A firm that hires out class sets of robot kits to schools and clubs needs a small two-legged robot that pupils build, program and hand back. It should stand by itself on a smooth table, stride, bow and look up. It need not lift its feet or step over anything. Pupils also fix sensors and trimmings of their own to its limbs.

Use is rough. Robots are knocked over, fall off tables and are driven by faulty code. The firm repairs them at a bench between hires. Pupils change the cells without tools, and the robot must not restart when all its servos start together.

The firm already stocks one standard hobby servo, and the kit must use four of them with the cross horns they come with. The maker is a small robotics workshop with saws, mills, lathes, sheet cutting and bending, and printers. It has suppliers for mouldings, castings, extrusions, circuit boards and finishes.

| Item | Target or limit |
|---|---|
| Volume | 500 a year |
| Standing size, leads included | 130 wide, 90 deep, 130 high (mm), at most |
| Mass with cells | 400 g at most |
| Stride, one foot ahead of the other, soles flat | 25 mm at least |
| Bow and look up, soles flat | 20° each at least |
| Standing on a tilted table | no tipping at 10°, any direction |
| Walking time on one set of cells | 30 min at least |
| Servo supply | 6 V at most |
| Spare servo ports | 8 at least |
| Changing any servo | 20 min, hand tools, no soldering |
| Fall from a 750 mm table | still works |
| Servo (given) | case 40.5 × 19.7 × 36.5 mm, other batches up to 20 wide; shaft 10.2 mm from one end; 25-tooth spline; 0.35 N·m and 0.7 A stalled; 4.8–6 V |

## Design

**1. What the servos must hold**

I size at the 400 g limit and take a third of stall, 0.12 N·m, as lasting torque.

- Ankle: a standing robot's weight cannot pass the end of its foot. With 28 mm of foot ahead of the shaft, one ankle carrying everything sees 0.4 × 9.81 × 0.028 = 0.11 N·m.
- Hip: a sliding foot carries half the weight, 1.96 N. At a friction of 0.5 and 25° of swing, with the load under the ankle, the hip sees 0.98 × 0.077 + 1.96 × 0.016 = 0.107 N·m.

The ankle fits, with little to spare, so mass matters. The hip fits only with the load near the ankle: with the load at the sole's end it sees 0.98 × 0.077 + 1.96 × 0.044 = 0.162 N·m, over 0.12. The soles need a slicker facing, or the gait must keep the load off their ends.

**2. Four axes, all left to right**

Two hips turning about vertical axes and two ankles tilting sideways would let the robot lift its feet. That layout has no axis for a bow, so it loses. With all four axes crosswise, the robot strides, bows and looks up. The price is that it slides its feet: its weight lies midway, and each foot starts 7 mm from the middle, so it cannot balance on one.

**3. Servos upright, back to back**

The hip servos stand with their lids 4 mm apart and their shafts outward. The legs hang outside them, and each leg carries an ankle servo fixed to a foot. The ankle servos' weight thus stays low.

Laying the hip servos fore and aft would save height that I don't need. With the board in front and the cells behind, the depth would be about 40.5 + 39 + 14 = 93.5 mm, over the limit. Upright, their sides also back a 36 mm high board.

Hip and ankle are 38 mm apart. That leaves 17.6 mm between the cases, or 7.6 mm between the lead grommets. Swinging the legs 25° opposite ways sets the feet 2 × 38 × sin 25° = 32 mm apart.

Full tabs at the facing shaft ends would sweep 19 mm from each shaft and use up the whole 38 mm, so I cut them off.

**4. One channel for nine pieces**

Top, caps, legs and feet are lengths of stock 6063-T6 channel, 22.2 × 12.7 × 1.2 mm. Cut acrylic would be cheap to shape but is brittle in falls. Bent sheet has a radius inside its corners, just where the servo's edges must seat in the caps. A robot takes 446 mm of channel, 223 m a year before saw cuts, which suits stock material.

The channel is 19.8 mm wide inside, too narrow for a 20 mm servo. I mill the caps and the top to 20.2 mm, which leaves flanges of 1.0 mm. Top and hip caps share the same outer planes, so square-ended flanges would overlap. Cut at 45°, they pass 4.6 mm apart.

**5. Hanging a leg on a horn**

The horn lies between the leg's flanges with its arms at 45°. It spans 19.4 mm that way and fits the channel; with its arms straight across it would span 25.6 mm. Its hub centres in an 8 mm hole, and two ST2.2 screws take the torque: 0.35 / (2 × 0.0105) = 17 N each at stall.

A second bearing opposite the horn would be stiffer, but at the hips it would need the space between the lids, where the torso's spine stands. Instead an acetal collar, 16 mm across, fills the gap between leg and cap with 0.5 mm of end play. Once that play is taken up, a sideways knock reaches the gear cover through the cap, and bends the shaft less. The collar slips over the hub; a tight one would squeeze the spline.

**6. Holding the torso together**

Each hip servo sits in the top channel on one strip of 2.5 mm foam tape. Its tab is trimmed to 2.2 mm to fit under the web. A 4 mm 6061-T6 spine stands between the lids and takes the screws of the base plate in front and the cell holder behind. Foam pads on those two steady the servos at shaft height. At stall, flanges and pads each push with about 0.35 / 0.0255 = 14 N.

Brackets screwed to the tabs would hold harder. They would also add pieces and bring back the full tabs. I start with tape. Whether the pads bear 14 N and the strips hold, on warm servos and without creeping, is to be tested; if not, the brackets come in.

**7. Feet that carry the servo directly**

The ankle servo stands on both flanges of its foot. Its remaining tab is screwed to the outer flange, through eyelets that keep the holes in line. With the centre of mass about 70 mm up, a 10° tilt moves the weight 12 mm. A bow moves the hips up to 10 mm. The 56 mm foot gives 28 mm each way.

**8. Cells and controller**

Four AAA nickel cells weigh 46 g. AA cells would add about 60 g. Four in a column also stand at least 58 mm high and would hang into the path of the ankle servos. The AAA holder ends 70.5 mm above the floor.

The board has 16 ports. All servos stalled draw 2.8 A, within the 3 A switch and the 4 A cell plug. The resettable fuse holds 2 A and trips at 4 A, so it passes a short start, but a long stall of all four may trip it. With about 0.45 Ω in the supply, the rail falls to 4.8 − 2.8 × 0.45 = 3.5 V. Half-used alkalines sag further, and a regulator that only steps down would need 3.1 V on the rail. The model still has that kind. The processor's own 3.3 V regulator must therefore also step up, and work from 2 V at its input, which is 2.3 V on the rail with 0.3 V lost in its diode. It has a reservoir. A voltage detector must be added to keep all ports off above 6 V, with the processor fed ahead of it. The cell plug fits one way only.

**9. Limits on swing, and the leads**

At 45° of hip swing the ankle shaft is 16.7 mm from the holder's edge, and the lead grommet sweeps 15.4 mm, so 1.3 mm remains. That is too little: the 1.2 mm lead is drawn with a 4 mm bend and reaches 15.2 + 4 + 0.6 = 19.8 mm. The holder must sit about 4 mm higher, with its screw holes in spine and top channel. At 60° the distance is 12.6 mm, and they could collide. The controller therefore limits hips to ±45°; ankles turn ±90°. It also limits hip plus ankle to 90° towards the board, to keep the toe off the plugs. No hard stop backs these limits, so a faulty program that bypassed them could drive a foot block into the board or the cell holder. They must therefore sit, together with the horns' trim, in a locked pulse driver on the board, which pupils' programs can't overwrite. Untrimmed, a hip could reach 45 + 7 = 52°, which leaves 14.4 mm for the grommet's 15.4 mm sweep. Ankle leads turn sideways at their grommets, and spare length loops under the torso.

**Making**

- Channel pieces: saw, mill ends and seats, drill, anodise.
- Spine: laser-cut, then drill and tap its edges in a jig.
- Base plate: laser-cut black acrylic, counterbored from both faces. It insulates the board's solder tails.
- Collar: turned from acetal rod in one chucking.
- Board: made and soldered by a board supplier.
- Bought: servos, horns, cell holder, cells, connectors, tape, eyelets and fasteners, and a trim adapter for each class set.

**Assembly and service**

1. Stand the spine in the top channel and lay the tape strips.
2. Tape caps to the servos, then set in the hip servos against the spine.
3. Screw on base plate and holder, then fit the board on its studs.
4. Screw feet to ankle servos.
5. Plug in the leads, right hip on port 1, right ankle on 3, left hip on 5 and left ankle on 7: the pulse driver limits each joint by its port. Plug in the cells and switch on, so that all splines centre.
6. Screw horns into the legs, add collars, and push them onto the splines at the nearest tooth. Teeth are 14.4° apart, so at most about 7° is left to trim in step 8.
7. Drive the horn screws.
8. Before any program runs, set each joint's trim in the pulse driver, with the adapter that goes out with each class set. Do so again whenever a horn has been off.

To change a hip servo, take off its leg, unplug it and prise it down off its strip.

**Check**

- Volume: not shown yet. No piece needs its own mould or die, but 500 a year means about 90 channel pieces a week; the workshop's hours must be worked out.
- Size: met; 111 wide, about 77 deep with leads, 116 high, or about 120 once the holder is raised.
- Mass: estimated at 300 to 335 g; to be weighed.
- Stride: met, 32 mm. Progress across a table depends on friction; to be tested.
- Bow and look up: met, 27° (hips 42°, ankles 15°) and 25°.
- Tilt: met by calculation; 12 mm of shift against 28.
- Walking time: about 0.8 Ah / 1 A = 48 min; to be tested.
- Supply: met with nickel cells, 4.8 V nominal. Fresh alkalines can start slightly above 6 V. Once the voltage detector is on the board, such a set won't run them.
- Restart: 3.5 V with nickel cells, against 3.1 V as drawn. Nearly empty, at 1 V each, they leave 2.7 V, so the step-up regulator is needed, with its 2.3 V; to be tested. Half-used alkalines sag further and could still fall below the limit; to be tested on such cells too.
- Spare ports: met, 12.
- Add-ons: met; leg and foot flanges have spare holes.
- Cell change: met; the cells clip in and out by hand.
- Servo change: to be tested. Spares need their tabs trimmed, and all need fresh tape. Setting the joint's trim anew counts towards the 20 minutes.
- Fall: to be tested. The acrylic plate, the projecting plugs and the taped hips are the weak spots.

Other trade-offs: walking pulls the rail to about 4.35 V, below the servo's rated range, so torque drops by about a tenth, which uses up the ankle's margin at 400 g. Will the firm let its servos walk at 4.35 V? If not, their rail needs a step-up converter that draws at most 3 A from the cells, and less when they sag, so that four servos starting together can't drag the processor down; it shortens the walking time. One jammed servo draws too little to trip the 2 A fuse, and can grow hot enough to burn. Each port needs an electronic fuse that passes a start but cuts off a lasting stall; its current and delay must be tested against the servo's heating. A servo plug can go on upside down, though supply stays on the middle pin. The sole's square front edge can catch on a table joint.

**Points that hold up the release**

Guarding a jammed servo is missed: the current and delay of the port fuses have to be found by trial. So is the servos' lower limit of 4.8 V, until the firm accepts 4.35 V or a step-up converter is worked out. The model that follows has neither port fuses nor converter, and no step-up regulator, voltage detector, locked pulse driver or trim adapter yet. All these points hold up the release, and so do the regulator's test on half-used alkalines, the hips' load and the ankle leads' room.

design.py (build123d, millimetres) builds the pieces and their assembly, and ends with product, the parts list, where each made piece names the folder of its shop programs. Its other words: bodies: what moves as one, the first standing still; joins: how the copies of a body hold; joints: a tree, each at 0 in the pose drawn; cables: drawn only; order: each copy with the way it comes from, and how far; show: about six seconds of the product at work; yearly: how many are made in a year; spec: the ratings, loads, sizes and flows of such a product; drives: what moves each axis; balances: it walks, flies, swims or balances. Part 1 of 2:

FILE: design.py
"""Small servo biped robot kit"Owl", a four-servo biped kit.

The torso hangs between two legs, and each leg carries a foot block. All four axes run along x.
Legs, feet, servo caps and the top are lengths of one anodised aluminium channel.
"""
import math

from build123d import *


# Channel, and what is cut from it
CHANNEL_W, CHANNEL_H, WALL = 7 / 8 * IN, 1 / 2 * IN, 1.2  # stock channel
SEAT_W = 20.2  # caps and top are milled out to this, for a standard servo of up to 20 wide
WEB_HOLE_D, WEB_HOLE_PITCH = 13, 19
LEG_L, CAP_L, TOP_L = 56, 37, 74
FOOT_HOLES, CAP_HOLES = 3, 2
AXIS_PITCH = 2 * WEB_HOLE_PITCH  # hip to ankle
TAB_HOLE_PITCH, TAB_HOLE_OUT = 10, 4  # standard servo tab
BOLT_HOLE_D, BOLT_HOLE_UP = 4, CHANNEL_H - TAB_HOLE_OUT  # so that the servo's case stands on the foot's flanges
PILOT_HOLE_D, PILOT_HOLE_UP, PILOT_HOLE_PITCH = 2, 9.7, 22
HUB_HOLE_D, CLAMP_HOLE_D = 8, 2.3

# Servo: z runs along the shaft from the lid, x towards the motor end
SERVO_L, SERVO_W, SERVO_H, SERVO_R, LID_R = 40.5, 19.7, 36.5, 1, 0.5
SHAFT_END = 10.2
MOTOR_END = SERVO_L - SHAFT_END
LID_SEAM, COVER_SEAM, SEAM_W, SEAM_DEEP = 3.2, 24.6, 0.3, 0.2
SLOPE_L, SLOPE_DROP = 15, 3.4
NOSE_L, NOSE_DROP = 1.6, 6.5
LABEL_L, LABEL_W, LABEL_DEEP = 12, 14, 0.2
TAB_UP, TAB_T, TAB_L, TAB_W, TAB_CORNER, TAB_STUB, HIP_TAB_L = 27.3, 2.5, 7.2, 18.4, 1.5, 0.3, 2.2
TAB_HOLE_D, RIB_T, RIB_H = 4.2, 1.4, 2
BOSS_D, BOSS_H = 12.7, 1.2
GROMMET_UP, GROMMET_L, GROMMET_W, GROMMET_T, GROMMET_TAPER, GROMMET_RIM, GROMMET_RIM_L = 2.4, 5, 5.4, 2.6, 3, 0.5, 1.2
CASE_SCREW_IN, CASE_SCREW_D, CASE_SCREW_L, NOTCH_DEEP = 2.5, 2, 28, 1.8
SHAFT_D, SHAFT_IN, SHAFT_PLAY, SHAFT_HOLE_L = 6, 9, 0.1, 7
SPLINE_D, SPLINE_ROOT_D, SPLINE_TEETH, SPLINE_L = 5.9, 5.3, 25, 4  # 25T servo spline

# Cross horn, the screws that hold the leg to it, and the collar on its hub
HORN_T, HORN_ARM_R, HORN_ARM_W, HORN_ARM_ANGLE, HORN_BLEND = 3, 10.5, 4.6, 45, 7
HORN_HUB_D, HORN_HUB_L, HORN_HOLE_D = 7.9, 3.6, 1.7
HORN_SCREW_D, HORN_SCREW_L, SCREW_PLAY = 2.5, 8, 0.2
CLAMP_SCREW_D, CLAMP_SCREW_L = 2.2, 6.5
COLLAR_D, COLLAR_T = 16, 2.4
COLLAR_BORE = 8.1  # a slip fit on the hub
LEAD_IN, END_PLAY = 0.3, 0.5

# Foot screw in its eyelet, and its nut with a captive toothed washer
FOOT_SCREW_L, EYELET_RIM_D, EYELET_RIM_T = 8, 7, 0.5
EYELET_D, EYELET_BORE, EYELET_L = 3.9, 3.1, 3.5
LOCK_D, LOCK_T, LOCK_TEETH = 6.4, 0.5, 10
M3, NUT_AF, NUT_D, NUT_H = 3, 5.5, 6.4, 2.4  # ISO 4032

# Spine between the hip servos, and the screws that hold base plate, top channel and cell holder to it
SPINE_T, SPINE_FOOT, SPINE_PLAY, SPINE_RELIEF, SPINE_CHAMFER = 4, 4, 0.25, 0.5, 1
M2, M2_HOLE_D, SPINE_HOLE_L, SPINE_HOLE_PITCH = 2, 2.4, 6, 24
PLATE_SCREW_L, PLATE_SINK_D, PLATE_SINK = 10, 4.5, 3
HOLDER_SCREW_L, HOLDER_SINK_D, HOLDER_SEAT = 6, 4.5, 1.4

# Controller on its base plate: x to the right and y up, from the board's middle
BOARD_L, BOARD_W, BOARD_T, BOARD_R = 60, 36, 1.6, 4
MOUNT_X, MOUNT_Y, MOUNT_D = 49, 25, 3.2
PLATE_T, MOUNT_SCREW_L = 8, 14
PLATE_HOLE_D, MOUNT_SINK_D, MOUNT_SINK, SPACER_L = 3.4, 6.5, 3, 3
PIN_PITCH, PIN_W, PIN_HOLE_D, PIN_ABOVE, PIN_BELOW = 2.54, 0.64, 1, 8.5, 3  # 0.1 inch pin header
PORTS, PORT_ROW, HEADER_T = 16, 12.5, 2.5
PLUG_L, PLUG_W, PLUG_T, PLUG_KEY, PLUG_GRIP = 14, 7.8, 2.5, 0.6, 0.04  # JR-type servo plug
INLET_AT, INLET_W, INLET_DEEP, INLET_T, INLET_H, INLET_HOLE_D = (26, -5.2), 5.1, 5.8, 3.2, 11, 1.19  # KK 254 header
LOCK_WALL, LOCK_RAMP = 1, 0.5
CELL_PLUG_L, CELL_PLUG_W, CELL_PLUG_T, CELL_PLUG_PLAY = 12.7, 6.4, 4.8, 0.1  # KK 254 housing
SWITCH_AT, SWITCH_L, SWITCH_W, SWITCH_H = (26.4, 3.4), 10, 5.4, 4.7
LEVER_W, LEVER_L, LEVER_THROW, SWITCH_PITCH = 2.6, 6, 3, 3

# Cell holder on the torso's back, and the tapes
CELL_D, CELL_L, CELLS, CELL_PITCH, BAY_D = 10.3, 44.3, 4, 10.9, 10.6  # IEC HR03 and LR03
HOLDER_L, HOLDER_W, HOLDER_H, HOLDER_END, HOLDER_FLOOR = 52, 45.5, 12.5, 1.5, 1
CLIP_L, CLIP_UP, FINGER_L, FINGER_UP = 6, 2.4, 30, 3
CONTACT_T, CONTACT_W, RIVET_D, RIVET_HEAD_D, RIVET_HEAD_H = 0.4, 7, 2, 4, 0.6
SPRING_FOOT_D, SPRING_TIP_D, SPRING_WIRE = 6.6, 4, 0.5
TAPE_W, TOP_TAPE_L, TOP_TAPE_T, TAPE_X = 18, 22, 2.5, 15
CAP_TAPE_L, CAP_TAPE_T = 5, 0.2
PAD_W, PAD_T = 12, 1.7  # squeezed by a quarter

# Places in the robot
SERVO_X = SPINE_T / 2
CAP_X = SERVO_X + SERVO_H + CAP_TAPE_T + WALL
LEG_X = CAP_X + END_PLAY + COLLAR_T
FOOT_X = SERVO_X + TAB_UP - CHANNEL_W / 2
ANKLE_Z = CHANNEL_H + MOTOR_END
HIP_Z = ANKLE_Z + AXIS_PITCH
TOP_Z = HIP_Z + MOTOR_END + TOP_TAPE_T + WALL
FACE_Y = CHANNEL_W / 2
BOARD_Y, BOARD_Z = -(FACE_Y + PLATE_T + SPACER_L), 92
HOLDER_Z = TOP_Z + 1 - HOLDER_W / 2  # high on the back, so that the ankle leads swing clear under it
CELL_UP = HOLDER_FLOOR + BAY_D / 2
CONTACT_X = HOLDER_L / 2 - HOLDER_END
SPRING_L = 2 * (CONTACT_X - CONTACT_T) - CELL_L
HIP_SWING, ANKLE_SWING = 45, 90

ON_FLOOR = (Align.CENTER, Align.CENTER, Align.MIN)
HANGING = (Align.CENTER, Align.CENTER, Align.MAX)
LEFT, RIGHT = SIDES = (-1, 1)


def row(count, pitch):
    """Evenly spaced places about 0."""
    return [(i - (count - 1) / 2) * pitch for i in range(count)]


MOUNTS = [(x, y) for x in row(2, MOUNT_X) for y in row(2, MOUNT_Y)]
PORT_PINS = [(x, PORT_ROW + y) for x in row(PORTS, PIN_PITCH) for y in row(3, PIN_PITCH)]
INLET_PINS = [(INLET_AT[0] + x, INLET_AT[1]) for x in row(2, PIN_PITCH)]
SWITCH_PINS = [(SWITCH_AT[0], SWITCH_AT[1] + y) for y in row(3, SWITCH_PITCH)]
CASE_SCREWS = [(x, y) for x in (CASE_SCREW_IN - SHAFT_END, MOTOR_END - CASE_SCREW_IN) for y in row(2, SERVO_W - 2 * CASE_SCREW_IN)]
FLANGE_HOLES = [(x, BOLT_HOLE_UP, BOLT_HOLE_D) for x in row(2, TAB_HOLE_PITCH)] + [(x, PILOT_HOLE_UP, PILOT_HOLE_D) for x in row(2, PILOT_HOLE_PITCH)]
CELL_ROWS = row(CELLS, CELL_PITCH)
HORN_TIP = Vector(HORN_ARM_R, 0).rotate(Axis.Z, HORN_ARM_ANGLE)
CLAMP_HOLES = [(x, y) for x in row(2, AXIS_PITCH - 2 * HORN_TIP.X) for y in row(2, 2 * HORN_TIP.Y)]
HORN_HOLES = [(x, 0, HUB_HOLE_D) for x in row(2, AXIS_PITCH)] + [(x, y, CLAMP_HOLE_D) for x, y in CLAMP_HOLES]
LOWER_SCREW_Z, UPPER_SCREW_Z = SPINE_SCREWS = [HOLDER_Z + z for z in row(2, SPINE_HOLE_PITCH)]
TOP_HOLES = [(0, TOP_Z - UPPER_SCREW_Z, M2_HOLE_D)]
PLATE_HOLES = [(0, z - BOARD_Z) for z in SPINE_SCREWS]
# The spine's two levels: the height of its tapped holes, and its width there
SPINE_LEVELS = [(LOWER_SCREW_Z - HOLDER_Z, CHANNEL_W), (UPPER_SCREW_Z - HOLDER_Z, SEAT_W - SPINE_PLAY)]


# ---- Made pieces

def channel(length, web_holes=0, flange_holes=(), seat=False):
    """A length of the channel along x, its back on z = 0, its flanges cut back at 45 degrees. With seat it goes over a servo."""
    end, tip = length / 2, length / 2 - (CHANNEL_H - WALL)
    with BuildPart() as piece:
        with BuildSketch(Plane.XZ):
            Polygon((-end, 0), (end, 0), (end, WALL), (tip, CHANNEL_H), (-tip, CHANNEL_H), (-end, WALL), align=None)
            for x, up, d in flange_holes:
                with Locations((x, up)):
                    Circle(d / 2, mode=Mode.SUBTRACT)
        extrude(amount=CHANNEL_W / 2, both=True)
        with Locations((0, 0, WALL)):
            Box(length, SEAT_W if seat else CHANNEL_W - 2 * WALL, CHANNEL_H, align=ON_FLOOR, mode=Mode.SUBTRACT)
        if seat:
            with BuildSketch(Plane.YZ), Locations((0, CHANNEL_H)):  # lead-in
                Trapezoid(SEAT_W + 2 * LEAD_IN, LEAD_IN, 45, rotation=180, align=(Align.CENTER, Align.MIN))
            extrude(amount=end, both=True, mode=Mode.SUBTRACT)
        if web_holes:
            with GridLocations(WEB_HOLE_PITCH, 0, web_holes, 1):
                Hole(WEB_HOLE_D / 2)
            chamfer(piece.edges().filter_by(GeomType.CIRCLE).group_by(Axis.Z)[0], LEAD_IN)
    return piece.part


def make_leg():
    """At each end a horn's hub centres it, and two screws through the web into the horn's arms turn it."""
    plain = channel(LEG_L, 1, FLANGE_HOLES)
    with BuildPart() as leg:
        add(plain)
        for x, y, d in HORN_HOLES:
            with Locations((x, y)):
                Hole(d / 2)
    return leg.part


def make_foot():
    """The servo's case stands on both flanges, and the large flange holes match its tab."""
    return channel(LEG_L, FOOT_HOLES, FLANGE_HOLES)


def make_servo_cap():
    """Taped to a servo's gear cover: one hole centres it on the boss, and the flanges keep it from turning."""
    return channel(CAP_L, CAP_HOLES, seat=True)


def make_top_channel():
    """Straddles both hip servos and keeps their shafts in line. The upper screws of the spine pass through its flanges."""
    return channel(TOP_L, flange_holes=TOP_HOLES, seat=True)  # plain web and screw holes


def spine_outline():
    """Corners of the spine, anticlockwise: x runs from front to back, y up from the middle between its screws."""
    (lower, wide), (_, narrow) = SPINE_LEVELS
    bottom, shoulder, top = lower - SPINE_FOOT, TOP_Z - CHANNEL_H - SPINE_RELIEF - HOLDER_Z, TOP_Z - WALL - HOLDER_Z
    half = [(wide / 2 - SPINE_CHAMFER, bottom), (wide / 2, bottom + SPINE_CHAMFER), (wide / 2, shoulder), (narrow / 2, shoulder),
            (narrow / 2, top - SPINE_CHAMFER), (narrow / 2 - SPINE_CHAMFER, top)]
    return half + [(-x, y) for x, y in reversed(half)]


def make_spine():
    """Its neck stands in the top channel, against the web. Both hip servos stop on it with their lids, and base plate and cell holder seat on its edges"""
    with BuildPart() as spine:
        with BuildSketch():
            Polygon(*spine_outline(), align=None)
        extrude(amount=SPINE_T)
        with Locations([Plane((side * width / 2, y, SPINE_T / 2), z_dir=(side, 0, 0)) for y, width in SPINE_LEVELS for side in SIDES]):
            Hole(M2 / 2, SPINE_HOLE_L)
    return spine.part


def make_collar():
    """Thrust ring, shut in between cap and leg. It slips over the horn's hub, and so leaves the spline inside at its size."""
    with BuildPart() as collar:
        Cylinder(COLLAR_D / 2, COLLAR_T, align=ON_FLOOR)
        chamfer(collar.edges().filter_by(GeomType.CIRCLE), LEAD_IN)
        Hole(COLLAR_BORE / 2)
        chamfer(collar.edges().group_by(Axis.Z)[-1].sort_by(SortBy.RADIUS)[0], LEAD_IN)
    return collar.part


def make_base_plate():
    """Carries the board. Its back, z = 0, lies on the top channel and the spine; all screw heads are sunk."""
    with BuildPart() as plate:
        with BuildSketch():
            RectangleRounded(BOARD_L, BOARD_W, BOARD_R)
        extrude(amount=PLATE_T)
        with Locations(-Plane.XY), Locations(MOUNTS):
            CounterBoreHole(PLATE_HOLE_D / 2, MOUNT_SINK_D / 2, MOUNT_SINK)
        with Locations(Plane.XY.offset(PLATE_T)), Locations(PLATE_HOLES):
            CounterBoreHole(M2_HOLE_D / 2, PLATE_SINK_D / 2, PLATE_SINK)
    return plate.part


def make_controller():
    """The bare board, with the holes of its screws, pin headers and switch."""
    with BuildPart() as board:
        with BuildSketch():
            RectangleRounded(BOARD_L, BOARD_W, BOARD_R)
            for places, d in ((MOUNTS, MOUNT_D), (PORT_PINS + SWITCH_PINS, PIN_HOLE_D), (INLET_PINS, INLET_HOLE_D)):
                with Locations(places):
                    Circle(d / 2, mode=Mode.SUBTRACT)
        extrude(amount=BOARD_T)
    return board.part


# ---- Servo and horn

def servo_case(tab_length):
    """Lid, body and gear cover of a standard servo. Its tab at the shaft end is cut back to a stub, and the other to that length."""
    slope = math.degrees(math.atan2(SLOPE_DROP, SLOPE_L))
    with BuildPart() as case:
        with BuildSketch(Plane.XZ):
            Polygon((-SHAFT_END, 0), (MOTOR_END, 0), (MOTOR_END, SERVO_H - SLOPE_DROP), (MOTOR_END - SLOPE_L, SERVO_H),
                    (NOSE_L - SHAFT_END, SERVO_H), (-SHAFT_END, SERVO_H - NOSE_DROP), align=None)
        extrude(amount=SERVO_W / 2, both=True)
        middle = (MOTOR_END - SHAFT_END) / 2
        with BuildSketch(), Locations((middle, 0)):
            RectangleRounded(SERVO_L, SERVO_W, SERVO_R)
        extrude(amount=SERVO_H, mode=Mode.INTERSECT)
        fillet(case.edges().group_by(Axis.Z)[0], LID_R)
        for seam in (LID_SEAM, COVER_SEAM):
            with BuildSketch(Plane.XY.offset(seam)), Locations((middle, 0)):
                Rectangle(SERVO_L, SERVO_W)
                RectangleRounded(SERVO_L - 2 * SEAM_DEEP, SERVO_W - 2 * SEAM_DEEP, SERVO_R, mode=Mode.SUBTRACT)
            extrude(amount=SEAM_W / 2, both=True, mode=Mode.SUBTRACT)
        with Locations(Pos(MOTOR_END - SLOPE_L / 2, 0, SERVO_H - SLOPE_DROP / 2) * Rot(0, slope, 0)):
            Box(LABEL_L, LABEL_W, 2 * LABEL_DEEP, mode=Mode.SUBTRACT)
        with Locations((0, 0, SERVO_H)):
            Cylinder(BOSS_D / 2, BOSS_H, align=ON_FLOOR)
        chamfer(case.edges().group_by(Axis.Z)[-1], LEAD_IN)
        with Locations((0, 0, SERVO_H + BOSS_H)):
            Hole((SHAFT_D + SHAFT_PLAY) / 2, SHAFT_IN)
        with BuildSketch(Plane.YZ.offset(SEAM_DEEP - SHAFT_END)), Locations((0, GROMMET_UP)):
            RectangleRounded(GROMMET_W + 2 * GROMMET_RIM, GROMMET_T + 2 * GROMMET_RIM, GROMMET_RIM)
        extrude(amount=-GROMMET_RIM_L - SEAM_DEEP)
        with BuildSketch(Plane.YZ.offset(-SHAFT_END)), Locations((0, GROMMET_UP)):
            Rectangle(GROMMET_W, GROMMET_T)
        extrude(amount=-GROMMET_L, taper=GROMMET_TAPER)
        with Locations((middle, 0, TAB_UP)):
            Box(SERVO_L + 2 * TAB_STUB, SERVO_W - 2 * SERVO_R, TAB_T, align=ON_FLOOR)
        with BuildSketch(Plane.XY.offset(TAB_UP)) as tab:
            with Locations((MOTOR_END, 0)):
                Rectangle(2 * TAB_L, TAB_W)
            chamfer(tab.vertices(), TAB_CORNER)
            with Locations([(MOTOR_END + TAB_HOLE_OUT, y) for y in row(2, TAB_HOLE_PITCH)]):
                Circle(TAB_HOLE_D / 2, mode=Mode.SUBTRACT)
        extrude(amount=TAB_T)
        with BuildSketch(Plane.XZ), Locations((MOTOR_END, TAB_UP + TAB_T)):
            Polygon((0, 0), (TAB_L - 1, 0), (0, RIB_H), align=None)
        extrude(amount=RIB_T / 2, both=True)
        if tab_length < TAB_L:
            split(bisect_by=Plane.YZ.offset(MOTOR_END + tab_length), keep=Keep.BOTTOM)
        with Locations(CASE_SCREWS):
            Box(2 * CASE_SCREW_IN, 2 * CASE_SCREW_IN, NOTCH_DEEP, align=ON_FLOOR, mode=Mode.SUBTRACT)
            Cylinder(CASE_SCREW_D / 2, NOTCH_DEEP + CASE_SCREW_L + 1, align=ON_FLOOR, mode=Mode.SUBTRACT)
    return case.part


def make_hip_servo():
    return servo_case(HIP_TAB_L)


def make_ankle_servo():
    return servo_case(TAB_L)


def spline_outline():
    step = 180 / SPLINE_TEETH
    with BuildSketch() as teeth:
        Polygon(*[Vector((SPLINE_ROOT_D if i % 2 else SPLINE_D) / 2, 0).rotate(Axis.Z, i * step) for i in range(2 * SPLINE_TEETH)], align=None)
    return teeth.sketch


def make_servo_output():
    """The output shaft; z = 0 is the top of the servo's boss."""
    teeth = spline_outline()
    with BuildPart() as output:
        Cylinder(SHAFT_D / 2, SHAFT_IN, align=HANGING)
        extrude(teeth, amount=SPLINE_L)
        with Locations((0, 0, SPLINE_L)):
            Hole(HORN_SCREW_D / 2, SHAFT_HOLE_L)
    return output.part


HORN_SEAT = LEG_X + WALL - (SERVO_X + SERVO_H + BOSS_H)


def make_horn():
    """Cross horn as it comes with the servo; z = 0 is the face that lies on the leg's web."""
    teeth = spline_outline().moved(Pos(0, 0, SPLINE_L - HORN_SEAT))
    with BuildPart() as horn:
        with BuildSketch() as cross:
            for angle in (HORN_ARM_ANGLE, -HORN_ARM_ANGLE):
                SlotCenterToCenter(2 * HORN_ARM_R, HORN_ARM_W, rotation=angle)
            fillet(cross.vertices().sort_by_distance((0, 0, 0))[:4], HORN_BLEND)
        extrude(amount=HORN_T)
        Cylinder(HORN_HUB_D / 2, HORN_HUB_L, align=HANGING)
        chamfer(horn.edges().group_by(Axis.Z)[0], LEAD_IN)
        extrude(teeth, amount=SPLINE_L, dir=(0, 0, -1), mode=Mode.SUBTRACT)
        Hole((HORN_SCREW_D + SCREW_PLAY) / 2)
        with PolarLocations(HORN_ARM_R, 4, HORN_ARM_ANGLE):
            Hole(HORN_HOLE_D / 2)
    return horn.part


# ---- Connectors and switch: z = 0 is the board's face

def make_port_header():
    with BuildPart() as header:
        with BuildSketch():
            Rectangle(PORTS * PIN_PITCH, 3 * PIN_PITCH)
            with GridLocations(PIN_PITCH, 3 * PIN_PITCH, PORTS + 1, 2):
                RegularPolygon(0.4, 4, mode=Mode.SUBTRACT)
            with GridLocations(PIN_PITCH, PIN_PITCH, PORTS, 3):
                Rectangle(PIN_W, PIN_W, mode=Mode.SUBTRACT)
        extrude(amount=HEADER_T)
    return header.part


def make_header_pin():
    with BuildPart() as pin:
        with Locations((0, 0, -PIN_BELOW)):
            Box(PIN_W, PIN_W, PIN_ABOVE + PIN_BELOW, align=ON_FLOOR)
    return pin.part


def make_servo_plug():
    """Three contacts along y; the two bevelled edges are its key."""
    with BuildPart() as plug:
        with BuildSketch() as section:
            Rectangle(PLUG_T, PLUG_W)
            chamfer(section.vertices().group_by(Axis.X)[-1], PLUG_KEY)
        extrude(amount=PLUG_L)
        with GridLocations(0, PIN_PITCH, 1, 3):
            Box(PIN_W - PLUG_GRIP, PIN_W - PLUG_GRIP, PIN_ABOVE - HEADER_T + 1, align=ON_FLOOR, mode=Mode.SUBTRACT)
    return plug.part


def make_power_inlet():
    """Friction-lock header for the cell plug or, in its place, an outside supply."""
    with BuildPart() as inlet:
        Box(INLET_W, INLET_DEEP, INLET_T, align=ON_FLOOR)
        with BuildSketch(Plane.YZ), Locations((INLET_DEEP / 2, 0)):
            Polygon((-LOCK_WALL, 0), (0, 0), (0, INLET_H), (-0.8, INLET_H), (-LOCK_WALL - LOCK_RAMP, INLET_H - 2.5), (-LOCK_WALL, INLET_H - 3.5), align=None)
        extrude(amount=INLET_W / 2, both=True)
        with GridLocations(PIN_PITCH, 0, 2, 1):
            Box(PIN_W, PIN_W, INLET_T, align=ON_FLOOR, mode=Mode.SUBTRACT)
    return inlet.part


def make_power_switch():
    """Right-angle slide switch, off in the middle; its lever stands out towards +x."""
    with BuildPart() as shell:
        Box(SWITCH_W, SWITCH_L, SWITCH_H, align=ON_FLOOR)
        fillet(shell.edges().filter_by(Axis.X).group_by(Axis.Z)[-1], 0.4)
        with Locations((SWITCH_W / 2, 0, SWITCH_H / 2)):
            Box(SWITCH_W, LEVER_W + LEVER_THROW, LEVER_W, mode=Mode.SUBTRACT)
        with GridLocations(0, SWITCH_PITCH, 1, 3):
            Box(PIN_W, PIN_W, PIN_BELOW, align=HANGING)
    return shell.part


def make_switch_lever():
    with BuildPart() as lever:
        Box(SWITCH_W / 2 + LEVER_L, LEVER_W, LEVER_W, align=(Align.MIN, Align.CENTER, Align.CENTER))
    return lever.part


def make_cell_plug():
    """Stands on the inlet's base. Its two ribs pass either side of the lock wall, so it goes on one way only"""
    back = INLET_DEEP / 2 - LOCK_WALL - LOCK_RAMP
    with BuildPart() as plug:
        with BuildSketch(Plane.XY.offset(INLET_T)):
            with Locations((0, back + LOCK_WALL)):
                Rectangle(CELL_PLUG_W, CELL_PLUG_T, align=(Align.CENTER, Align.MAX))
                Rectangle(INLET_W + 2 * CELL_PLUG_PLAY, LOCK_WALL, align=(Align.CENTER, Align.MAX), mode=Mode.SUBTRACT)
        extrude(amount=CELL_PLUG_L)
        with GridLocations(PIN_PITCH, 0, 2, 1):
            Box(PIN_W - PLUG_GRIP, PIN_W - PLUG_GRIP, PIN_ABOVE + 1, align=ON_FLOOR, mode=Mode.SUBTRACT)
    return plug.part


# ---- Cell holder: the cells lie along x, z = 0 is its underside

def make_cell_holder():
    """Four troughs. Their walls are cut low in the middle for a finger; on either side they rise past the cells' centres and clip them in."""
    with BuildPart() as holder:
        with BuildSketch():
            RectangleRounded(HOLDER_L, HOLDER_W, 1)
        extrude(amount=HOLDER_H)
        with Locations((0, 0, CELL_UP)):
            Box(2 * CONTACT_X, HOLDER_W, HOLDER_H, align=ON_FLOOR, mode=Mode.SUBTRACT)
            Box(FINGER_L + 2 * CLIP_L, HOLDER_W, CLIP_UP, align=ON_FLOOR)
        with Locations((0, 0, FINGER_UP)):
            Box(FINGER_L, HOLDER_W, HOLDER_H, align=ON_FLOOR, mode=Mode.SUBTRACT)
        with BuildSketch(Plane.YZ), Locations([(y, CELL_UP) for y in CELL_ROWS]):
            Circle(BAY_D / 2)
        extrude(amount=CONTACT_X, both=True, mode=Mode.SUBTRACT)
        with Locations([(x, 0, CELL_UP - CONTACT_W / 2) for x in row(2, 2 * CONTACT_X - CONTACT_T)]):
            Box(CONTACT_T, (CELLS - 1) * CELL_PITCH + CONTACT_W, HOLDER_H, align=ON_FLOOR, mode=Mode.SUBTRACT)
        with BuildSketch(Plane.YZ), Locations([(y, CELL_UP) for y in CELL_ROWS]):
            Circle(RIVET_D / 2)
        extrude(amount=HOLDER_L, both=True, mode=Mode.SUBTRACT)
        with Locations([(0, y, HOLDER_SEAT) for y in row(2, SPINE_HOLE_PITCH)]):
            CounterSinkHole(M2_HOLE_D / 2, HOLDER_SINK_D / 2, counter_sink_angle=90)
    return holder.part


def holder_contact(rows, sprung):
    """A contact riveted to the end wall (z = 0), over one cell or two."""
    with BuildPart() as contact:
        with BuildSketch():
            with Locations([(0, y) for y in rows]):
                Circle(CONTACT_W / 2)
            if len(rows) > 1:
                Rectangle(CONTACT_W, CELL_PITCH)
        extrude(amount=CONTACT_T)
        with Locations([(0, y, 0) for y in rows]):
            Cylinder(RIVET_D / 2, HOLDER_END, align=HANGING)
        with Locations([(0, y, -HOLDER_END) for y in rows]):
            Cylinder(RIVET_HEAD_D / 2, RIVET_HEAD_H, align=HANGING)
        if sprung:
            with Locations((0, rows[0], CONTACT_T)):
                Cone(SPRING_FOOT_D / 2, SPRING_TIP_D / 2, SPRING_L, align=ON_FLOOR)
                Cone(SPRING_FOOT_D / 2 - SPRING_WIRE, SPRING_TIP_D / 2 - SPRING_WIRE, SPRING_L, align=ON_FLOOR, mode=Mode.SUBTRACT)
    return contact.part


def make_plus_terminal():
    return holder_contact([0], sprung=False)


def make_minus_terminal():
    return holder_contact([0], sprung=True)


def make_holder_link():
    """Joins the minus of one cell to the plus of the next."""
    return holder_contact(row(2, CELL_PITCH), sprung=True)


def make_cell():
    with BuildPart() as cell:
        Cylinder(CELL_D / 2, CELL_L - 1.2, align=ON_FLOOR)
        chamfer(cell.edges().filter_by(GeomType.CIRCLE), 0.4)
        Cylinder(3.7 / 2, CELL_L, align=ON_FLOOR)
    return cell.part


# ---- Tape and fasteners

def make_top_tape():
    with BuildPart() as tape:
        Box(TOP_TAPE_L, TAPE_W, TOP_TAPE_T, align=ON_FLOOR)
    return tape.part


def make_cap_tape():
    with BuildPart() as tape:
        Box(CAP_TAPE_L, TAPE_W, CAP_TAPE_T, align=ON_FLOOR)
    return tape.part


def make_tape_pad():
    """Sticks to the base plate or the cell holder, and presses on a hip servo's side. Drawn at its free thickness."""
    with BuildPart() as pad:
        Box(TAPE_W, PAD_T, PAD_W)
    return pad.part


def pan_screw(d, length, head_d, head_h):
    """ISO 7045, with its cross recess."""
    with BuildPart() as screw:
        Cylinder(head_d / 2, head_h, align=ON_FLOOR)
        fillet(screw.edges().group_by(Axis.Z)[-1], head_h / 2)
        Cylinder(d / 2, length, align=HANGING)
        chamfer(screw.edges().group_by(Axis.Z)[0], d / 10)
        with BuildSketch(Plane.XY.offset(head_h)):
            for angle in (0, 90):
                Rectangle(head_d / 2, d / 5, rotation=angle)
        extrude(amount=-head_h / 2, mode=Mode.SUBTRACT)
    return screw.part


def make_case_screw():
    return pan_screw(CASE_SCREW_D, CASE_SCREW_L, 4, 1.6)


def make_horn_screw():
    return pan_screw(HORN_SCREW_D, HORN_SCREW_L, 5, 2.1)


def make_clamp_screw():
    """ISO 7049 ST2.2: it cuts its thread in the horn."""
    return pan_screw(CLAMP_SCREW_D, CLAMP_SCREW_L, 4.2, 1.8)


def make_plate_screw():
    return pan_screw(M2, PLATE_SCREW_L, 4, 1.6)


def make_foot_screw():
    return pan_screw(M3, FOOT_SCREW_L, 5.6, 2.4)


def make_eyelet():
    """Passes through the servo's tab and the foot's flange and keeps their holes in line; its rim is the screw's washer."""
    with BuildPart() as eyelet:
        Cylinder(EYELET_RIM_D / 2, EYELET_RIM_T, align=ON_FLOOR)
        Cylinder(EYELET_D / 2, EYELET_L, align=HANGING)
        chamfer(eyelet.edges().group_by(Axis.Z)[0], LEAD_IN / 2)
        Hole(EYELET_BORE / 2)
    return eyelet.part


def make_holder_screw():
    """ISO 10642 M2: its head lies flush under the cells."""
    with BuildPart() as screw:
        Cone(M2 / 2, HOLDER_SINK_D / 2, (HOLDER_SINK_D - M2) / 2, align=HANGING)
        Cylinder(M2 / 2, HOLDER_SCREW_L, align=HANGING)
        chamfer(screw.edges().group_by(Axis.Z)[0], M2 / 10)
        with BuildSketch():
            RegularPolygon(1.3 / 2, 6, major_radius=False)
        extrude(amount=-0.75, mode=Mode.SUBTRACT)
    return screw.part


def make_board_screw():
    """ISO 7380 M3."""
    with BuildPart() as screw:
        Cylinder(5.7 / 2, 1.65, align=ON_FLOOR)
        fillet(screw.edges().group_by(Axis.Z)[-1], 1.3)
        Cylinder(M3 / 2, MOUNT_SCREW_L, align=HANGING)
        chamfer(screw.edges().group_by(Axis.Z)[0], LEAD_IN)
        with BuildSketch(Plane.XY.offset(1.65)):
            RegularPolygon(2 / 2, 6, major_radius=False)
        extrude(amount=-1, mode=Mode.SUBTRACT)
    return screw.part


def hexagon_nut(height):
    with BuildPart() as nut:
        Cylinder(NUT_D / 2, height, align=ON_FLOOR)
        chamfer(nut.edges().filter_by(GeomType.CIRCLE), 0.4)
        with BuildSketch():
            RegularPolygon(NUT_AF / 2, 6, major_radius=False)
            Circle(M3 / 2, mode=Mode.SUBTRACT)
        extrude(amount=height, mode=Mode.INTERSECT)
    return nut.part


def make_board_nut():
    return hexagon_nut(NUT_H)


def make_spacer():
    """Tapped through: it locks its screw to the base plate as a stud, so the board comes off from the front."""
    return hexagon_nut(SPACER_L)


def make_foot_nut():
    """The teeth bite into the flange: they hold the nut while the screw is driven, and lock it afterwards."""
    plain = hexagon_nut(NUT_H)
    with BuildPart() as nut:
        add(plain)
        with BuildSketch():
            Circle(LOCK_D / 2)
            Circle(M3 / 2, mode=Mode.SUBTRACT)
            with PolarLocations(LOCK_D / 2, LOCK_TEETH):
                Rectangle(2 * LOCK_T, LOCK_T, mode=Mode.SUBTRACT)
        extrude(amount=-LOCK_T)
    return nut.part


# ---- Places

def outward(side, x, z, end=1):
    """A place x from the middle on that side: its z points outward, its x up (end = 1) or down."""
    return Plane((side * x, 0, z), x_dir=(0, 0, end), z_dir=(side, 0, 0)).location


def at_joints(x):
    """The place x from the middle on each axis: left hip, right hip, left ankle, right ankle."""
    return [outward(side, x, z, end) for z, end in ((HIP_Z, 1), (ANKLE_Z, -1)) for side in SIDES]


SERVOS = at_joints(SERVO_X)
LEGS = [outward(side, LEG_X, (HIP_Z + ANKLE_Z) / 2) for side in SIDES]
BOARD = Pos(0, BOARD_Y, BOARD_Z) * Rot(90, 0, 0)
BOARD_FACE = BOARD * Pos(0, 0, BOARD_T)
PLATE = BOARD * Pos(0, 0, -SPACER_L - PLATE_T)
INLET_PLACE = BOARD_FACE * Pos(*INLET_AT)
HOLDER = Pos(0, FACE_Y, HOLDER_Z) * Rot(-90, 0, 0)
PLUGGED = (1, 3, 5, 7)
PLUGS = [BOARD_FACE * Pos(row(PORTS, PIN_PITCH)[port - 1], PORT_ROW, HEADER_T) for port in PLUGGED]
MINUS_ENDS = [LEFT, RIGHT, LEFT, RIGHT]


def on_end_wall(end, y, off=0):
    """A place on the holder's end wall, off it by so much; its z points along the cells."""
    return HOLDER * Pos(end * (CONTACT_X - off), y, CELL_UP) * Rot(0, -90 * end, 0)


def at_tab(side, y, x):
    return Pos(0, y, 0) * outward(side, x, BOLT_HOLE_UP)

if __name__ == "__main__":
    leg, foot, cap, collar, horn, output = make_leg(), make_foot(), make_servo_cap(), make_collar(), make_horn(), make_servo_output()
    hip_servo, ankle_servo, case_screw, horn_screw = make_hip_servo(), make_ankle_servo(), make_case_screw(), make_horn_screw()
    clamp_screw, foot_screw, eyelet, foot_nut = make_clamp_screw(), make_foot_screw(), make_eyelet(), make_foot_nut()
    board_screw, board_nut, spacer, plate_screw, holder_screw = make_board_screw(), make_board_nut(), make_spacer(), make_plate_screw(), make_holder_screw()
    top_tape, cap_tape, pad = make_top_tape(), make_cap_tape(), make_tape_pad()
    pin, plug, cell, link = make_header_pin(), make_servo_plug(), make_cell(), make_holder_link()
    tab_holes = [(side, y) for side in SIDES for y in row(2, TAB_HOLE_PITCH)]
    assembly = Compound(children=[
        Pos(0, 0, TOP_Z) * Rot(180, 0, 0) * make_top_channel(),  # Top channel-1
        Pos(-SERVO_X, 0, HOLDER_Z) * Plane.YZ.location * make_spine(),  # Spine-1
        *[Pos(side * TAPE_X, 0, HIP_Z + MOTOR_END) * top_tape for side in SIDES],  # Top tape
        *[place * hip_servo for place in SERVOS[:2]],  # Hip servo
        *[place * ankle_servo for place in SERVOS[2:]],  # Ankle servo
        *[place * Pos(0, 0, SERVO_H + BOSS_H) * output for place in SERVOS],  # Servo output
        *[place * Pos(x, y, NOTCH_DEEP) * Rot(180, 0, 0) * case_screw for place in SERVOS for x, y in CASE_SCREWS],  # Case screw
        *[place * Pos(WEB_HOLE_PITCH / 2, 0, SERVO_H) * cap_tape for place in SERVOS],  # Cap tape
        *[place * Pos(WEB_HOLE_PITCH / 2, 0, 0) * Rot(180, 0, 0) * cap for place in at_joints(CAP_X)],  # Servo cap
        *[place * collar for place in at_joints(LEG_X - COLLAR_T)],  # Collar
        *[place * horn for place in at_joints(LEG_X + WALL)],  # Horn
        *[place * horn_screw for place in at_joints(LEG_X + WALL + HORN_T)],  # Horn screw
        *[place * Pos(x, y) * Rot(180, 0, 0) * clamp_screw for place in LEGS for x, y in CLAMP_HOLES],  # Clamp screw
        *[place * leg for place in LEGS],  # Leg
        *[Pos(side * FOOT_X, 0, 0) * Rot(0, 0, 90) * foot for side in SIDES],  # Foot
        *[at_tab(side, y, SERVO_X + TAB_UP + TAB_T) * eyelet for side, y in tab_holes],  # Eyelet
        *[at_tab(side, y, SERVO_X + TAB_UP + TAB_T + EYELET_RIM_T) * foot_screw for side, y in tab_holes],  # Foot screw
        *[at_tab(side, y, SERVO_X + TAB_UP - WALL - LOCK_T) * Rot(180, 0, 0) * foot_nut for side, y in tab_holes],  # Foot nut
        *[Pos(side * TAPE_X, face * (FACE_Y - PAD_T / 2), LOWER_SCREW_Z) * pad for face in (-1, 1) for side in SIDES],  # Tape pad
        PLATE * make_base_plate(),  # Base plate-1
        *[PLATE * Pos(x, y, PLATE_T - PLATE_SINK) * plate_screw for x, y in PLATE_HOLES],  # Plate screw
        *[PLATE * Pos(x, y, MOUNT_SINK) * Rot(180, 0, 0) * board_screw for x, y in MOUNTS],  # Board screw
        *[BOARD * Pos(x, y, -SPACER_L) * spacer for x, y in MOUNTS],  # Spacer
        BOARD * make_controller(),  # Controller-1
        *[BOARD_FACE * Pos(x, y) * board_nut for x, y in MOUNTS],  # Board nut
        BOARD_FACE * Pos(0, PORT_ROW) * make_port_header(),  # Port header-1
        *[BOARD_FACE * Pos(x, y) * pin for x, y in PORT_PINS],  # Port pin
        *[place * plug for place in PLUGS],  # Servo plug
        INLET_PLACE * make_power_inlet(),  # Power inlet-1
        *[BOARD_FACE * Pos(x, y) * pin for x, y in INLET_PINS],  # Inlet pin
        INLET_PLACE * make_cell_plug(),  # Cell plug-1
        BOARD_FACE * Pos(*SWITCH_AT) * make_power_switch(),  # Power switch-1
        BOARD_FACE * Pos(*SWITCH_AT) * Pos(0, -LEVER_THROW / 2, SWITCH_H / 2) * make_switch_lever(),  # Switch lever-1
        HOLDER * make_cell_holder(),  # Cell holder-1
        *[HOLDER * Pos(0, y, HOLDER_SEAT) * holder_screw for y in row(2, SPINE_HOLE_PITCH)],  # Holder screw
        on_end_wall(RIGHT, CELL_ROWS[0]) * make_plus_terminal(),  # Plus terminal-1
        on_end_wall(RIGHT, CELL_ROWS[-1]) * make_minus_terminal(),  # Minus terminal-1
        *[on_end_wall(end, y) * link for end, y in zip(MINUS_ENDS, row(CELLS - 1, CELL_PITCH))],  # Holder link
        *[on_end_wall(end, y, CONTACT_T + SPRING_L) * cell for end, y in zip(MINUS_ENDS, CELL_ROWS)],  # Cell
    ])


# ---- Leads

CORE_D = 1.2
BEND_R, LEAD_GAP = 4, 1
ACROSS, DEEP, UP = Vector(1, 0, 0), Vector(0, 1, 0), Vector(0, 0, 1)
CORE_COLOURS = ("#5a3426 plastic", "#e01840 plastic", "#f47a2e plastic")  # ground, supply, signal
GROMMET_X, GROMMET_OUT = SERVO_X + GROMMET_UP, SHAFT_END + GROMMET_L
# An ankle's lead turns sideways straight from its grommet, and so passes under board and cell holder.
LEFT_BEND, RIGHT_BEND = [(side * GROMMET_X - BEND_R, 0, ANKLE_Z + GROMMET_OUT + BEND_R) for side in SIDES]

# The middle of each lead, from its plug to its servo, stretch by stretch with the link that carries it.
# The spare length lies in loops under the torso, which ride on the legs and foot blocks and are the leads' slack.
RIGHT_HIP_WAY = [
    ("torso", [(-18, -47, 100), (-15, -47, 94), (-11, -39, 89), (-6, -36, 83), (1, -36, 75), (4, -31, 71), (12, -20, 66), (19, -16, 67),
               (25, -10, 68), (28, -4, 68), (28, 4, 65), (21, 7, 62), (9, 2, 60)])]
RIGHT_ANKLE_WAY = [
    ("torso", [(-13, -47, 99), (-12, -46, 92), (-15, -41, 84), (-16, -38, 79), (-21, -29, 72), (-18, -26, 67)]),
    ("right foot", [(4, -22, 57), (13, -17, 56), (21, -17, 56), (28, -15, 57), (35, -11, 58), (39, 1, 58), (27, 3, 57), (20, -11, 56),
                    (12, -16, 48), (3, -14, 47), (-4, -11, 54), (-6, -3, 60), RIGHT_BEND])]
LEFT_HIP_WAY = [
    ("torso", [(-8, -46, 98), (-4, -44, 86), (-3, -40, 80), (-3, -34, 71), (0, -32, 66)]),
    ("right leg", [(20, -24, 54), (33, -19, 59), (36, -10, 63), (38, -6, 64), (39, 1, 65), (31, 15, 63), (18, 18, 58)]),
    ("torso", [(-1, 4, 60)])]
LEFT_ANKLE_WAY = [
    ("torso", [(-1, -47, 100), (5, -46, 96), (12, -38, 89), (11, -34, 82), (9, -34, 75), (6, -31, 69), (0, -22, 66), (5, -11, 59)]),
    ("right leg", [(29, -10, 61), (20, 0, 64), (14, -11, 56), (9, -20, 51)]),
    ("left foot", [(-10, -19, 47), (-17, -19, 49), (-20, -16, 53), (-20, -2, 60), LEFT_BEND])]


def flat_lead(plug, way, side):
    """The three cores of a servo's lead. They lie side by side, and twist from the plug's row to the grommet's."""
    bodies = [body for body, points in way for _ in points]
    hip = bodies[-1] == "torso"
    grommet = Vector(side * GROMMET_X, 0, HIP_Z - GROMMET_OUT if hip else ANKLE_Z + GROMMET_OUT)
    points = [(plug * Pos(0, 0, PLUG_L)).position, *(Vector(p) for _, points in way for p in points), grommet]
    headings = [-DEEP, *((b - a).normalized() for a, b in zip(points, points[2:])), UP]
    if not hip:
        headings[-2:] = ACROSS, -UP
    across, offsets = UP, [UP * PIN_PITCH]
    for i, heading in enumerate(headings[1:-1], 1):
        wanted = heading.cross(DEEP) if i < len(points) - 2 else DEEP - heading * heading.Y
        across = (across - heading * across.dot(heading) + wanted * math.copysign(1, wanted.dot(across))).normalized()
        offsets.append(across * CORE_D)
    offsets.append(DEEP * math.copysign(CORE_D, across.Y))
    along = list(zip(["torso", *bodies, bodies[-1]], points, offsets, headings))
    return [{"d": CORE_D, "finish": colour, "through": [[body, list(p + offset * core), list(heading)] for body, p, offset, heading in along]}
            for core, colour in zip((1, 0, -1), CORE_COLOURS)]


def cell_lead(y, pin, outside, colour):
    """From a terminal down the holder's end, under the right hip servo, along the board's edge and round to the cell plug.
    One lead lies outside the other by so much"""
    start, lowest = (on_end_wall(RIGHT, at, -HOLDER_END - RIVET_HEAD_H).position for at in (y, CELL_ROWS[-1]))
    plug = (BOARD_FACE * Pos(*pin, INLET_T + CELL_PLUG_L)).position
    run = BEND_R + LEAD_GAP
    x, up_y, out_y = start.X + run + outside, -FACE_Y - BEND_R, plug.Y - run - outside
    under_z, along_z = lowest.Z - BEND_R - run, plug.Z - BEND_R - run
    corners = [start, *(Vector(p) for p in [(x, start.Y, start.Z), (x, start.Y, under_z), (x, up_y, under_z), (x, up_y, along_z),
                                            (x, out_y, along_z), (plug.X, out_y, plug.Z)]), plug]
    through = [(start, ACROSS)]
    for before, corner, after in zip(corners, corners[1:], corners[2:]):
        come, go = (corner - before).normalized(), (after - corner).normalized()
        through += [(corner - come * BEND_R, come), (corner + go * BEND_R, go)]
    return {"d": CORE_D, "finish": colour, "through": [["torso", list(p), list(heading)] for p, heading in [*through, (plug, DEEP)]]}


# ---- Product

def copies(name, *numbers):
    return [f"{name}-{n}" for n in numbers]


def put(names, way=None, travel=20):
    return {"put": names, **({"from": way, "travel": travel} if way else {})}


def case_screws(joint):
    return copies("Case screw", *range(4 * joint - 3, 4 * joint + 1))


def clamp_screws(n):
    return copies("Clamp screw", *range(4 * n - 3, 4 * n + 1))


def servo_steps(case, joint, side):
    """A servo as it is delivered, closed by its four screws."""
    return [put([case, f"Servo output-{joint}"]), put(case_screws(joint), [-side, 0, 0], 35)]


def cap_steps(joint, side):
    return [put([f"Cap tape-{joint}"], [side, 0, 0]), put([f"Servo cap-{joint}"], [side, 0, 0])]


def leg_body(n):
    return [f"Leg-{n}", *clamp_screws(n), *(copy for piece in ("Servo output", "Horn", "Collar", "Horn screw") for copy in copies(piece, n, n + 2))]


def foot_body(n):
    return [f"Foot-{n}", f"Ankle servo-{n}", f"Servo cap-{n + 2}", f"Cap tape-{n + 2}", *case_screws(n + 2),
            *(copy for piece in ("Eyelet", "Foot screw", "Foot nut") for copy in copies(piece, 2 * n - 1, 2 * n))]


def foot_block(n, side):
    pair, out = (2 * n - 1, 2 * n), [side, 0, 0]
    return {"group": f"foot block {n}", "steps": [
        *servo_steps(f"Ankle servo-{n}", n + 2, side), *cap_steps(n + 2, side), put([f"Foot-{n}"], BELOW), put(copies("Eyelet", *pair), out),
        put(copies("Foot screw", *pair), out), {"put": copies("Foot nut", *pair), "path": [[-side * 8, 0, 0], [0, -40, 0]]}]}


def leg_steps(n, side):
    """The leg with its horns takes the foot block, sole square to it, and goes onto the hip's spline, plumb."""
    hip, ankle, out, inward = n, n + 2, [side, 0, 0], [-side, 0, 0]
    return [
        {"group": f"leg {n}", "steps": [
            put([f"Leg-{n}"]), put(copies("Horn", hip, ankle), out), put(clamp_screws(n), inward), put(copies("Collar", hip, ankle), inward),
            put([f"@foot block {n}"], inward), put([f"Horn screw-{ankle}"], out)]},
        put([f"@leg {n}"], out, 50), put([f"Horn screw-{hip}"], out)]


SERVO = "standard hobby servo, 180 degrees, 4.8-6 V, 0.35 N m, 0.7 A stalled"
HEADER, INLET, SWITCH = "pin header 3 x 16, 2.54 pitch, 3 A", "KK 254 header, 2 pins, 4 A", "right-angle slide switch, on-off-on, 6 V 3 A"
CELL_HOLDER = "cell holder 4 x AAA with spring contacts"
PURPLE, PINK, BLUE = (f"{dye} anodised aluminium" for dye in ("#8e1f96", "#e8206e", "#0f5c96"))
ALLOY = "aluminium 6063-T6"
CASE_THREADS = [{"male": False, "d": CASE_SCREW_D, "pitch": 0.4, "from": [x, y, NOTCH_DEEP], "to": [x, y, NOTCH_DEEP + CASE_SCREW_L + 1]} for x, y in CASE_SCREWS]
# The chain of links starts at the left foot, which stays on the floor. Each angle is that of the lower link against the upper one, about +x.
AXES = [("left hip", "left leg", "torso", -1, HIP_SWING, "Hip servo-1"), ("right hip", "torso", "right leg", 1, HIP_SWING, "Hip servo-2"),
        ("left ankle", "left foot", "left leg", -1, ANKLE_SWING, "Ankle servo-1"), ("right ankle", "right leg", "right foot", 1, ANKLE_SWING, "Ankle servo-2")]
FRONT, BACK, BELOW = [0, -1, 0], [0, 1, 0], [0, 0, -1]
FOUR = (1, 2, 3, 4)
PORT_HEADER = ["Port header-1", *copies("Port pin", *range(1, len(PORT_PINS) + 1))]
POWER_INLET = ["Power inlet-1", *copies("Inlet pin", 1, 2)]
POWER_SWITCH = ["Power switch-1", "Switch lever-1"]
HOLDER_UNIT = ["Cell holder-1", "Plus terminal-1", "Minus terminal-1", *copies("Holder link", 1, 2, 3)]
TORSO = ["Top channel-1", "Spine-1", "Base plate-1", "Controller-1", "Cell plug-1", *PORT_HEADER, *POWER_INLET, *POWER_SWITCH, *HOLDER_UNIT, *case_screws(1), *case_screws(2),
         *(copy for piece in ("Hip servo", "Top tape", "Servo cap", "Cap tape", "Plate screw", "Holder screw") for copy in copies(piece, 1, 2)),
         *(copy for piece in ("Tape pad", "Board screw", "Spacer", "Board nut", "Servo plug", "Cell") for copy in copies(piece, *FOUR))]


def nut_thread(start, end):
    return [{"male": False, "d": M3, "pitch": 0.5, "from": [0, 0, start], "to": [0, 0, end]}]


def pose(left_hip, left_ankle, right_hip, right_ankle, seconds):
    return {"move": {"left hip": left_hip, "left ankle": left_ankle, "right hip": right_hip, "right ankle": right_ankle}, "seconds": seconds}


product = {
    "name": "Owl four-servo biped robot kit",
    "yearly": 500,
    "pieces": {
        "Top channel": {"folder": "top_channel", "material": ALLOY, "finish": BLUE},
        "Servo cap": {"folder": "servo_cap", "material": ALLOY, "finish": PINK},
        "Leg": {"folder": "leg", "material": ALLOY, "finish": PURPLE},
        "Foot": {"folder": "foot", "material": ALLOY, "finish": PURPLE},
        "Spine": {"folder": "spine", "material": "aluminium 6061-T6", "finish": "aluminium"},
        "Collar": {"folder": "collar", "material": "acetal (POM)", "finish": "black plastic"},
        "Base plate": {"folder": "base_plate", "material": "acrylic", "finish": "black plastic"},
        "Controller": {"folder": "controller", "material": "FR4", "finish": "#0c8a52 plastic"},
        "Hip servo": {"bought": SERVO, "material": "PA6-GF30", "finish": "#26292a plastic", "grams": 38, "threads": CASE_THREADS},
        "Ankle servo": {"bought": SERVO, "material": "PA6-GF30", "finish": "#26292a plastic", "grams": 38, "threads": CASE_THREADS},
        "Servo output": {"bought": SERVO, "material": "PA6", "finish": "black plastic", "grams": 1,
                         "threads": [{"male": False, "d": HORN_SCREW_D, "pitch": 0.45, "from": [0, 0, SPLINE_L], "to": [0, 0, SPLINE_L - SHAFT_HOLE_L]}]},
        "Case screw": {"bought": f"long pan head case screw M{CASE_SCREW_D} x {CASE_SCREW_L}", "material": "cold-heading steel C10C", "finish": "nickel",
                       "threads": [{"male": True, "d": CASE_SCREW_D, "pitch": 0.4, "from": [0, 0, 0], "to": [0, 0, -CASE_SCREW_L]}]},
        "Horn": {"bought": "servo cross horn, 25T spline", "material": "PA6", "finish": "black plastic", "grams": 1},
        "Horn screw": {"bought": f"ISO7045 M{HORN_SCREW_D}x{HORN_SCREW_L}", "finish": "blackened steel"},
        "Clamp screw": {"bought": f"TAPPING {CLAMP_SCREW_D}x{CLAMP_SCREW_L}", "finish": "blackened steel"},
        "Eyelet": {"bought": f"flanged eyelet for M3, {EYELET_D} x {EYELET_L}", "material": "brass C260", "finish": "nickel"},
        "Foot screw": {"bought": f"ISO7045 M3x{FOOT_SCREW_L}", "finish": "nickel"},
        "Foot nut": {"bought": "keps nut M3, with captive toothed lock washer", "material": "cold-heading steel C10C", "finish": "nickel",
                     "threads": nut_thread(-LOCK_T, NUT_H)},
        "Plate screw": {"bought": f"ISO7045 M2x{PLATE_SCREW_L}", "finish": "nickel"},
        "Holder screw": {"bought": f"ISO10642 M2x{HOLDER_SCREW_L}", "finish": "nickel"},
        "Board screw": {"bought": f"ISO7380 M3x{MOUNT_SCREW_L}", "finish": "nickel"},
        "Board nut": {"bought": "ISO4032 M3", "finish": "nickel"},  # locked with varnish
        "Spacer": {"bought": f"hexagon spacer M3 x {SPACER_L}, tapped through", "material": "brass C360", "finish": "nickel", "threads": nut_thread(0, SPACER_L)},
        "Top tape": {"bought": f"double-sided foam tape {TAPE_W} x {TOP_TAPE_T}", "material": "foam", "finish": "black rubber"},
        "Cap tape": {"bought": f"double-sided film tape {TAPE_W} x {CAP_TAPE_T}", "material": "PET", "finish": "black plastic"},
        "Tape pad": {"bought": f"single-sided foam tape {TAPE_W} x {PAD_T}", "material": "foam", "finish": "black rubber"},
        "Port header": {"bought": HEADER, "material": "PBT-GF30", "finish": "black plastic"},
        "Port pin": {"bought": HEADER, "material": "brass C260", "finish": "tin"},
        "Servo plug": {"bought": "JR-type servo plug, 3 poles, 3 A", "material": "PBT-GF30", "finish": "black plastic"},
        "Power inlet": {"bought": INLET, "material": "PA6", "finish": "white plastic"},
        "Inlet pin": {"bought": INLET, "material": "brass C260", "finish": "tin"},
        "Power switch": {"bought": SWITCH, "material": "steel DC01", "finish": "nickel", "grams": 0.7},
        "Switch lever": {"bought": SWITCH, "material": "acetal (POM)", "finish": "black plastic"},
        "Cell plug": {"bought": "KK 254 plug, 2 poles, 4 A", "material": "PA6", "finish": "white plastic"},
        "Cell holder": {"bought": CELL_HOLDER, "material": "ABS", "finish": "black plastic"},
        **{name: {"bought": CELL_HOLDER, "material": "phosphor bronze", "finish": "nickel", "grams": 0.3} for name in ("Plus terminal", "Minus terminal", "Holder link")},
        "Cell": {"bought": "CELL AAA", "grams": 11.5},  # nickel-metal hydride, charged outside the robot
    },
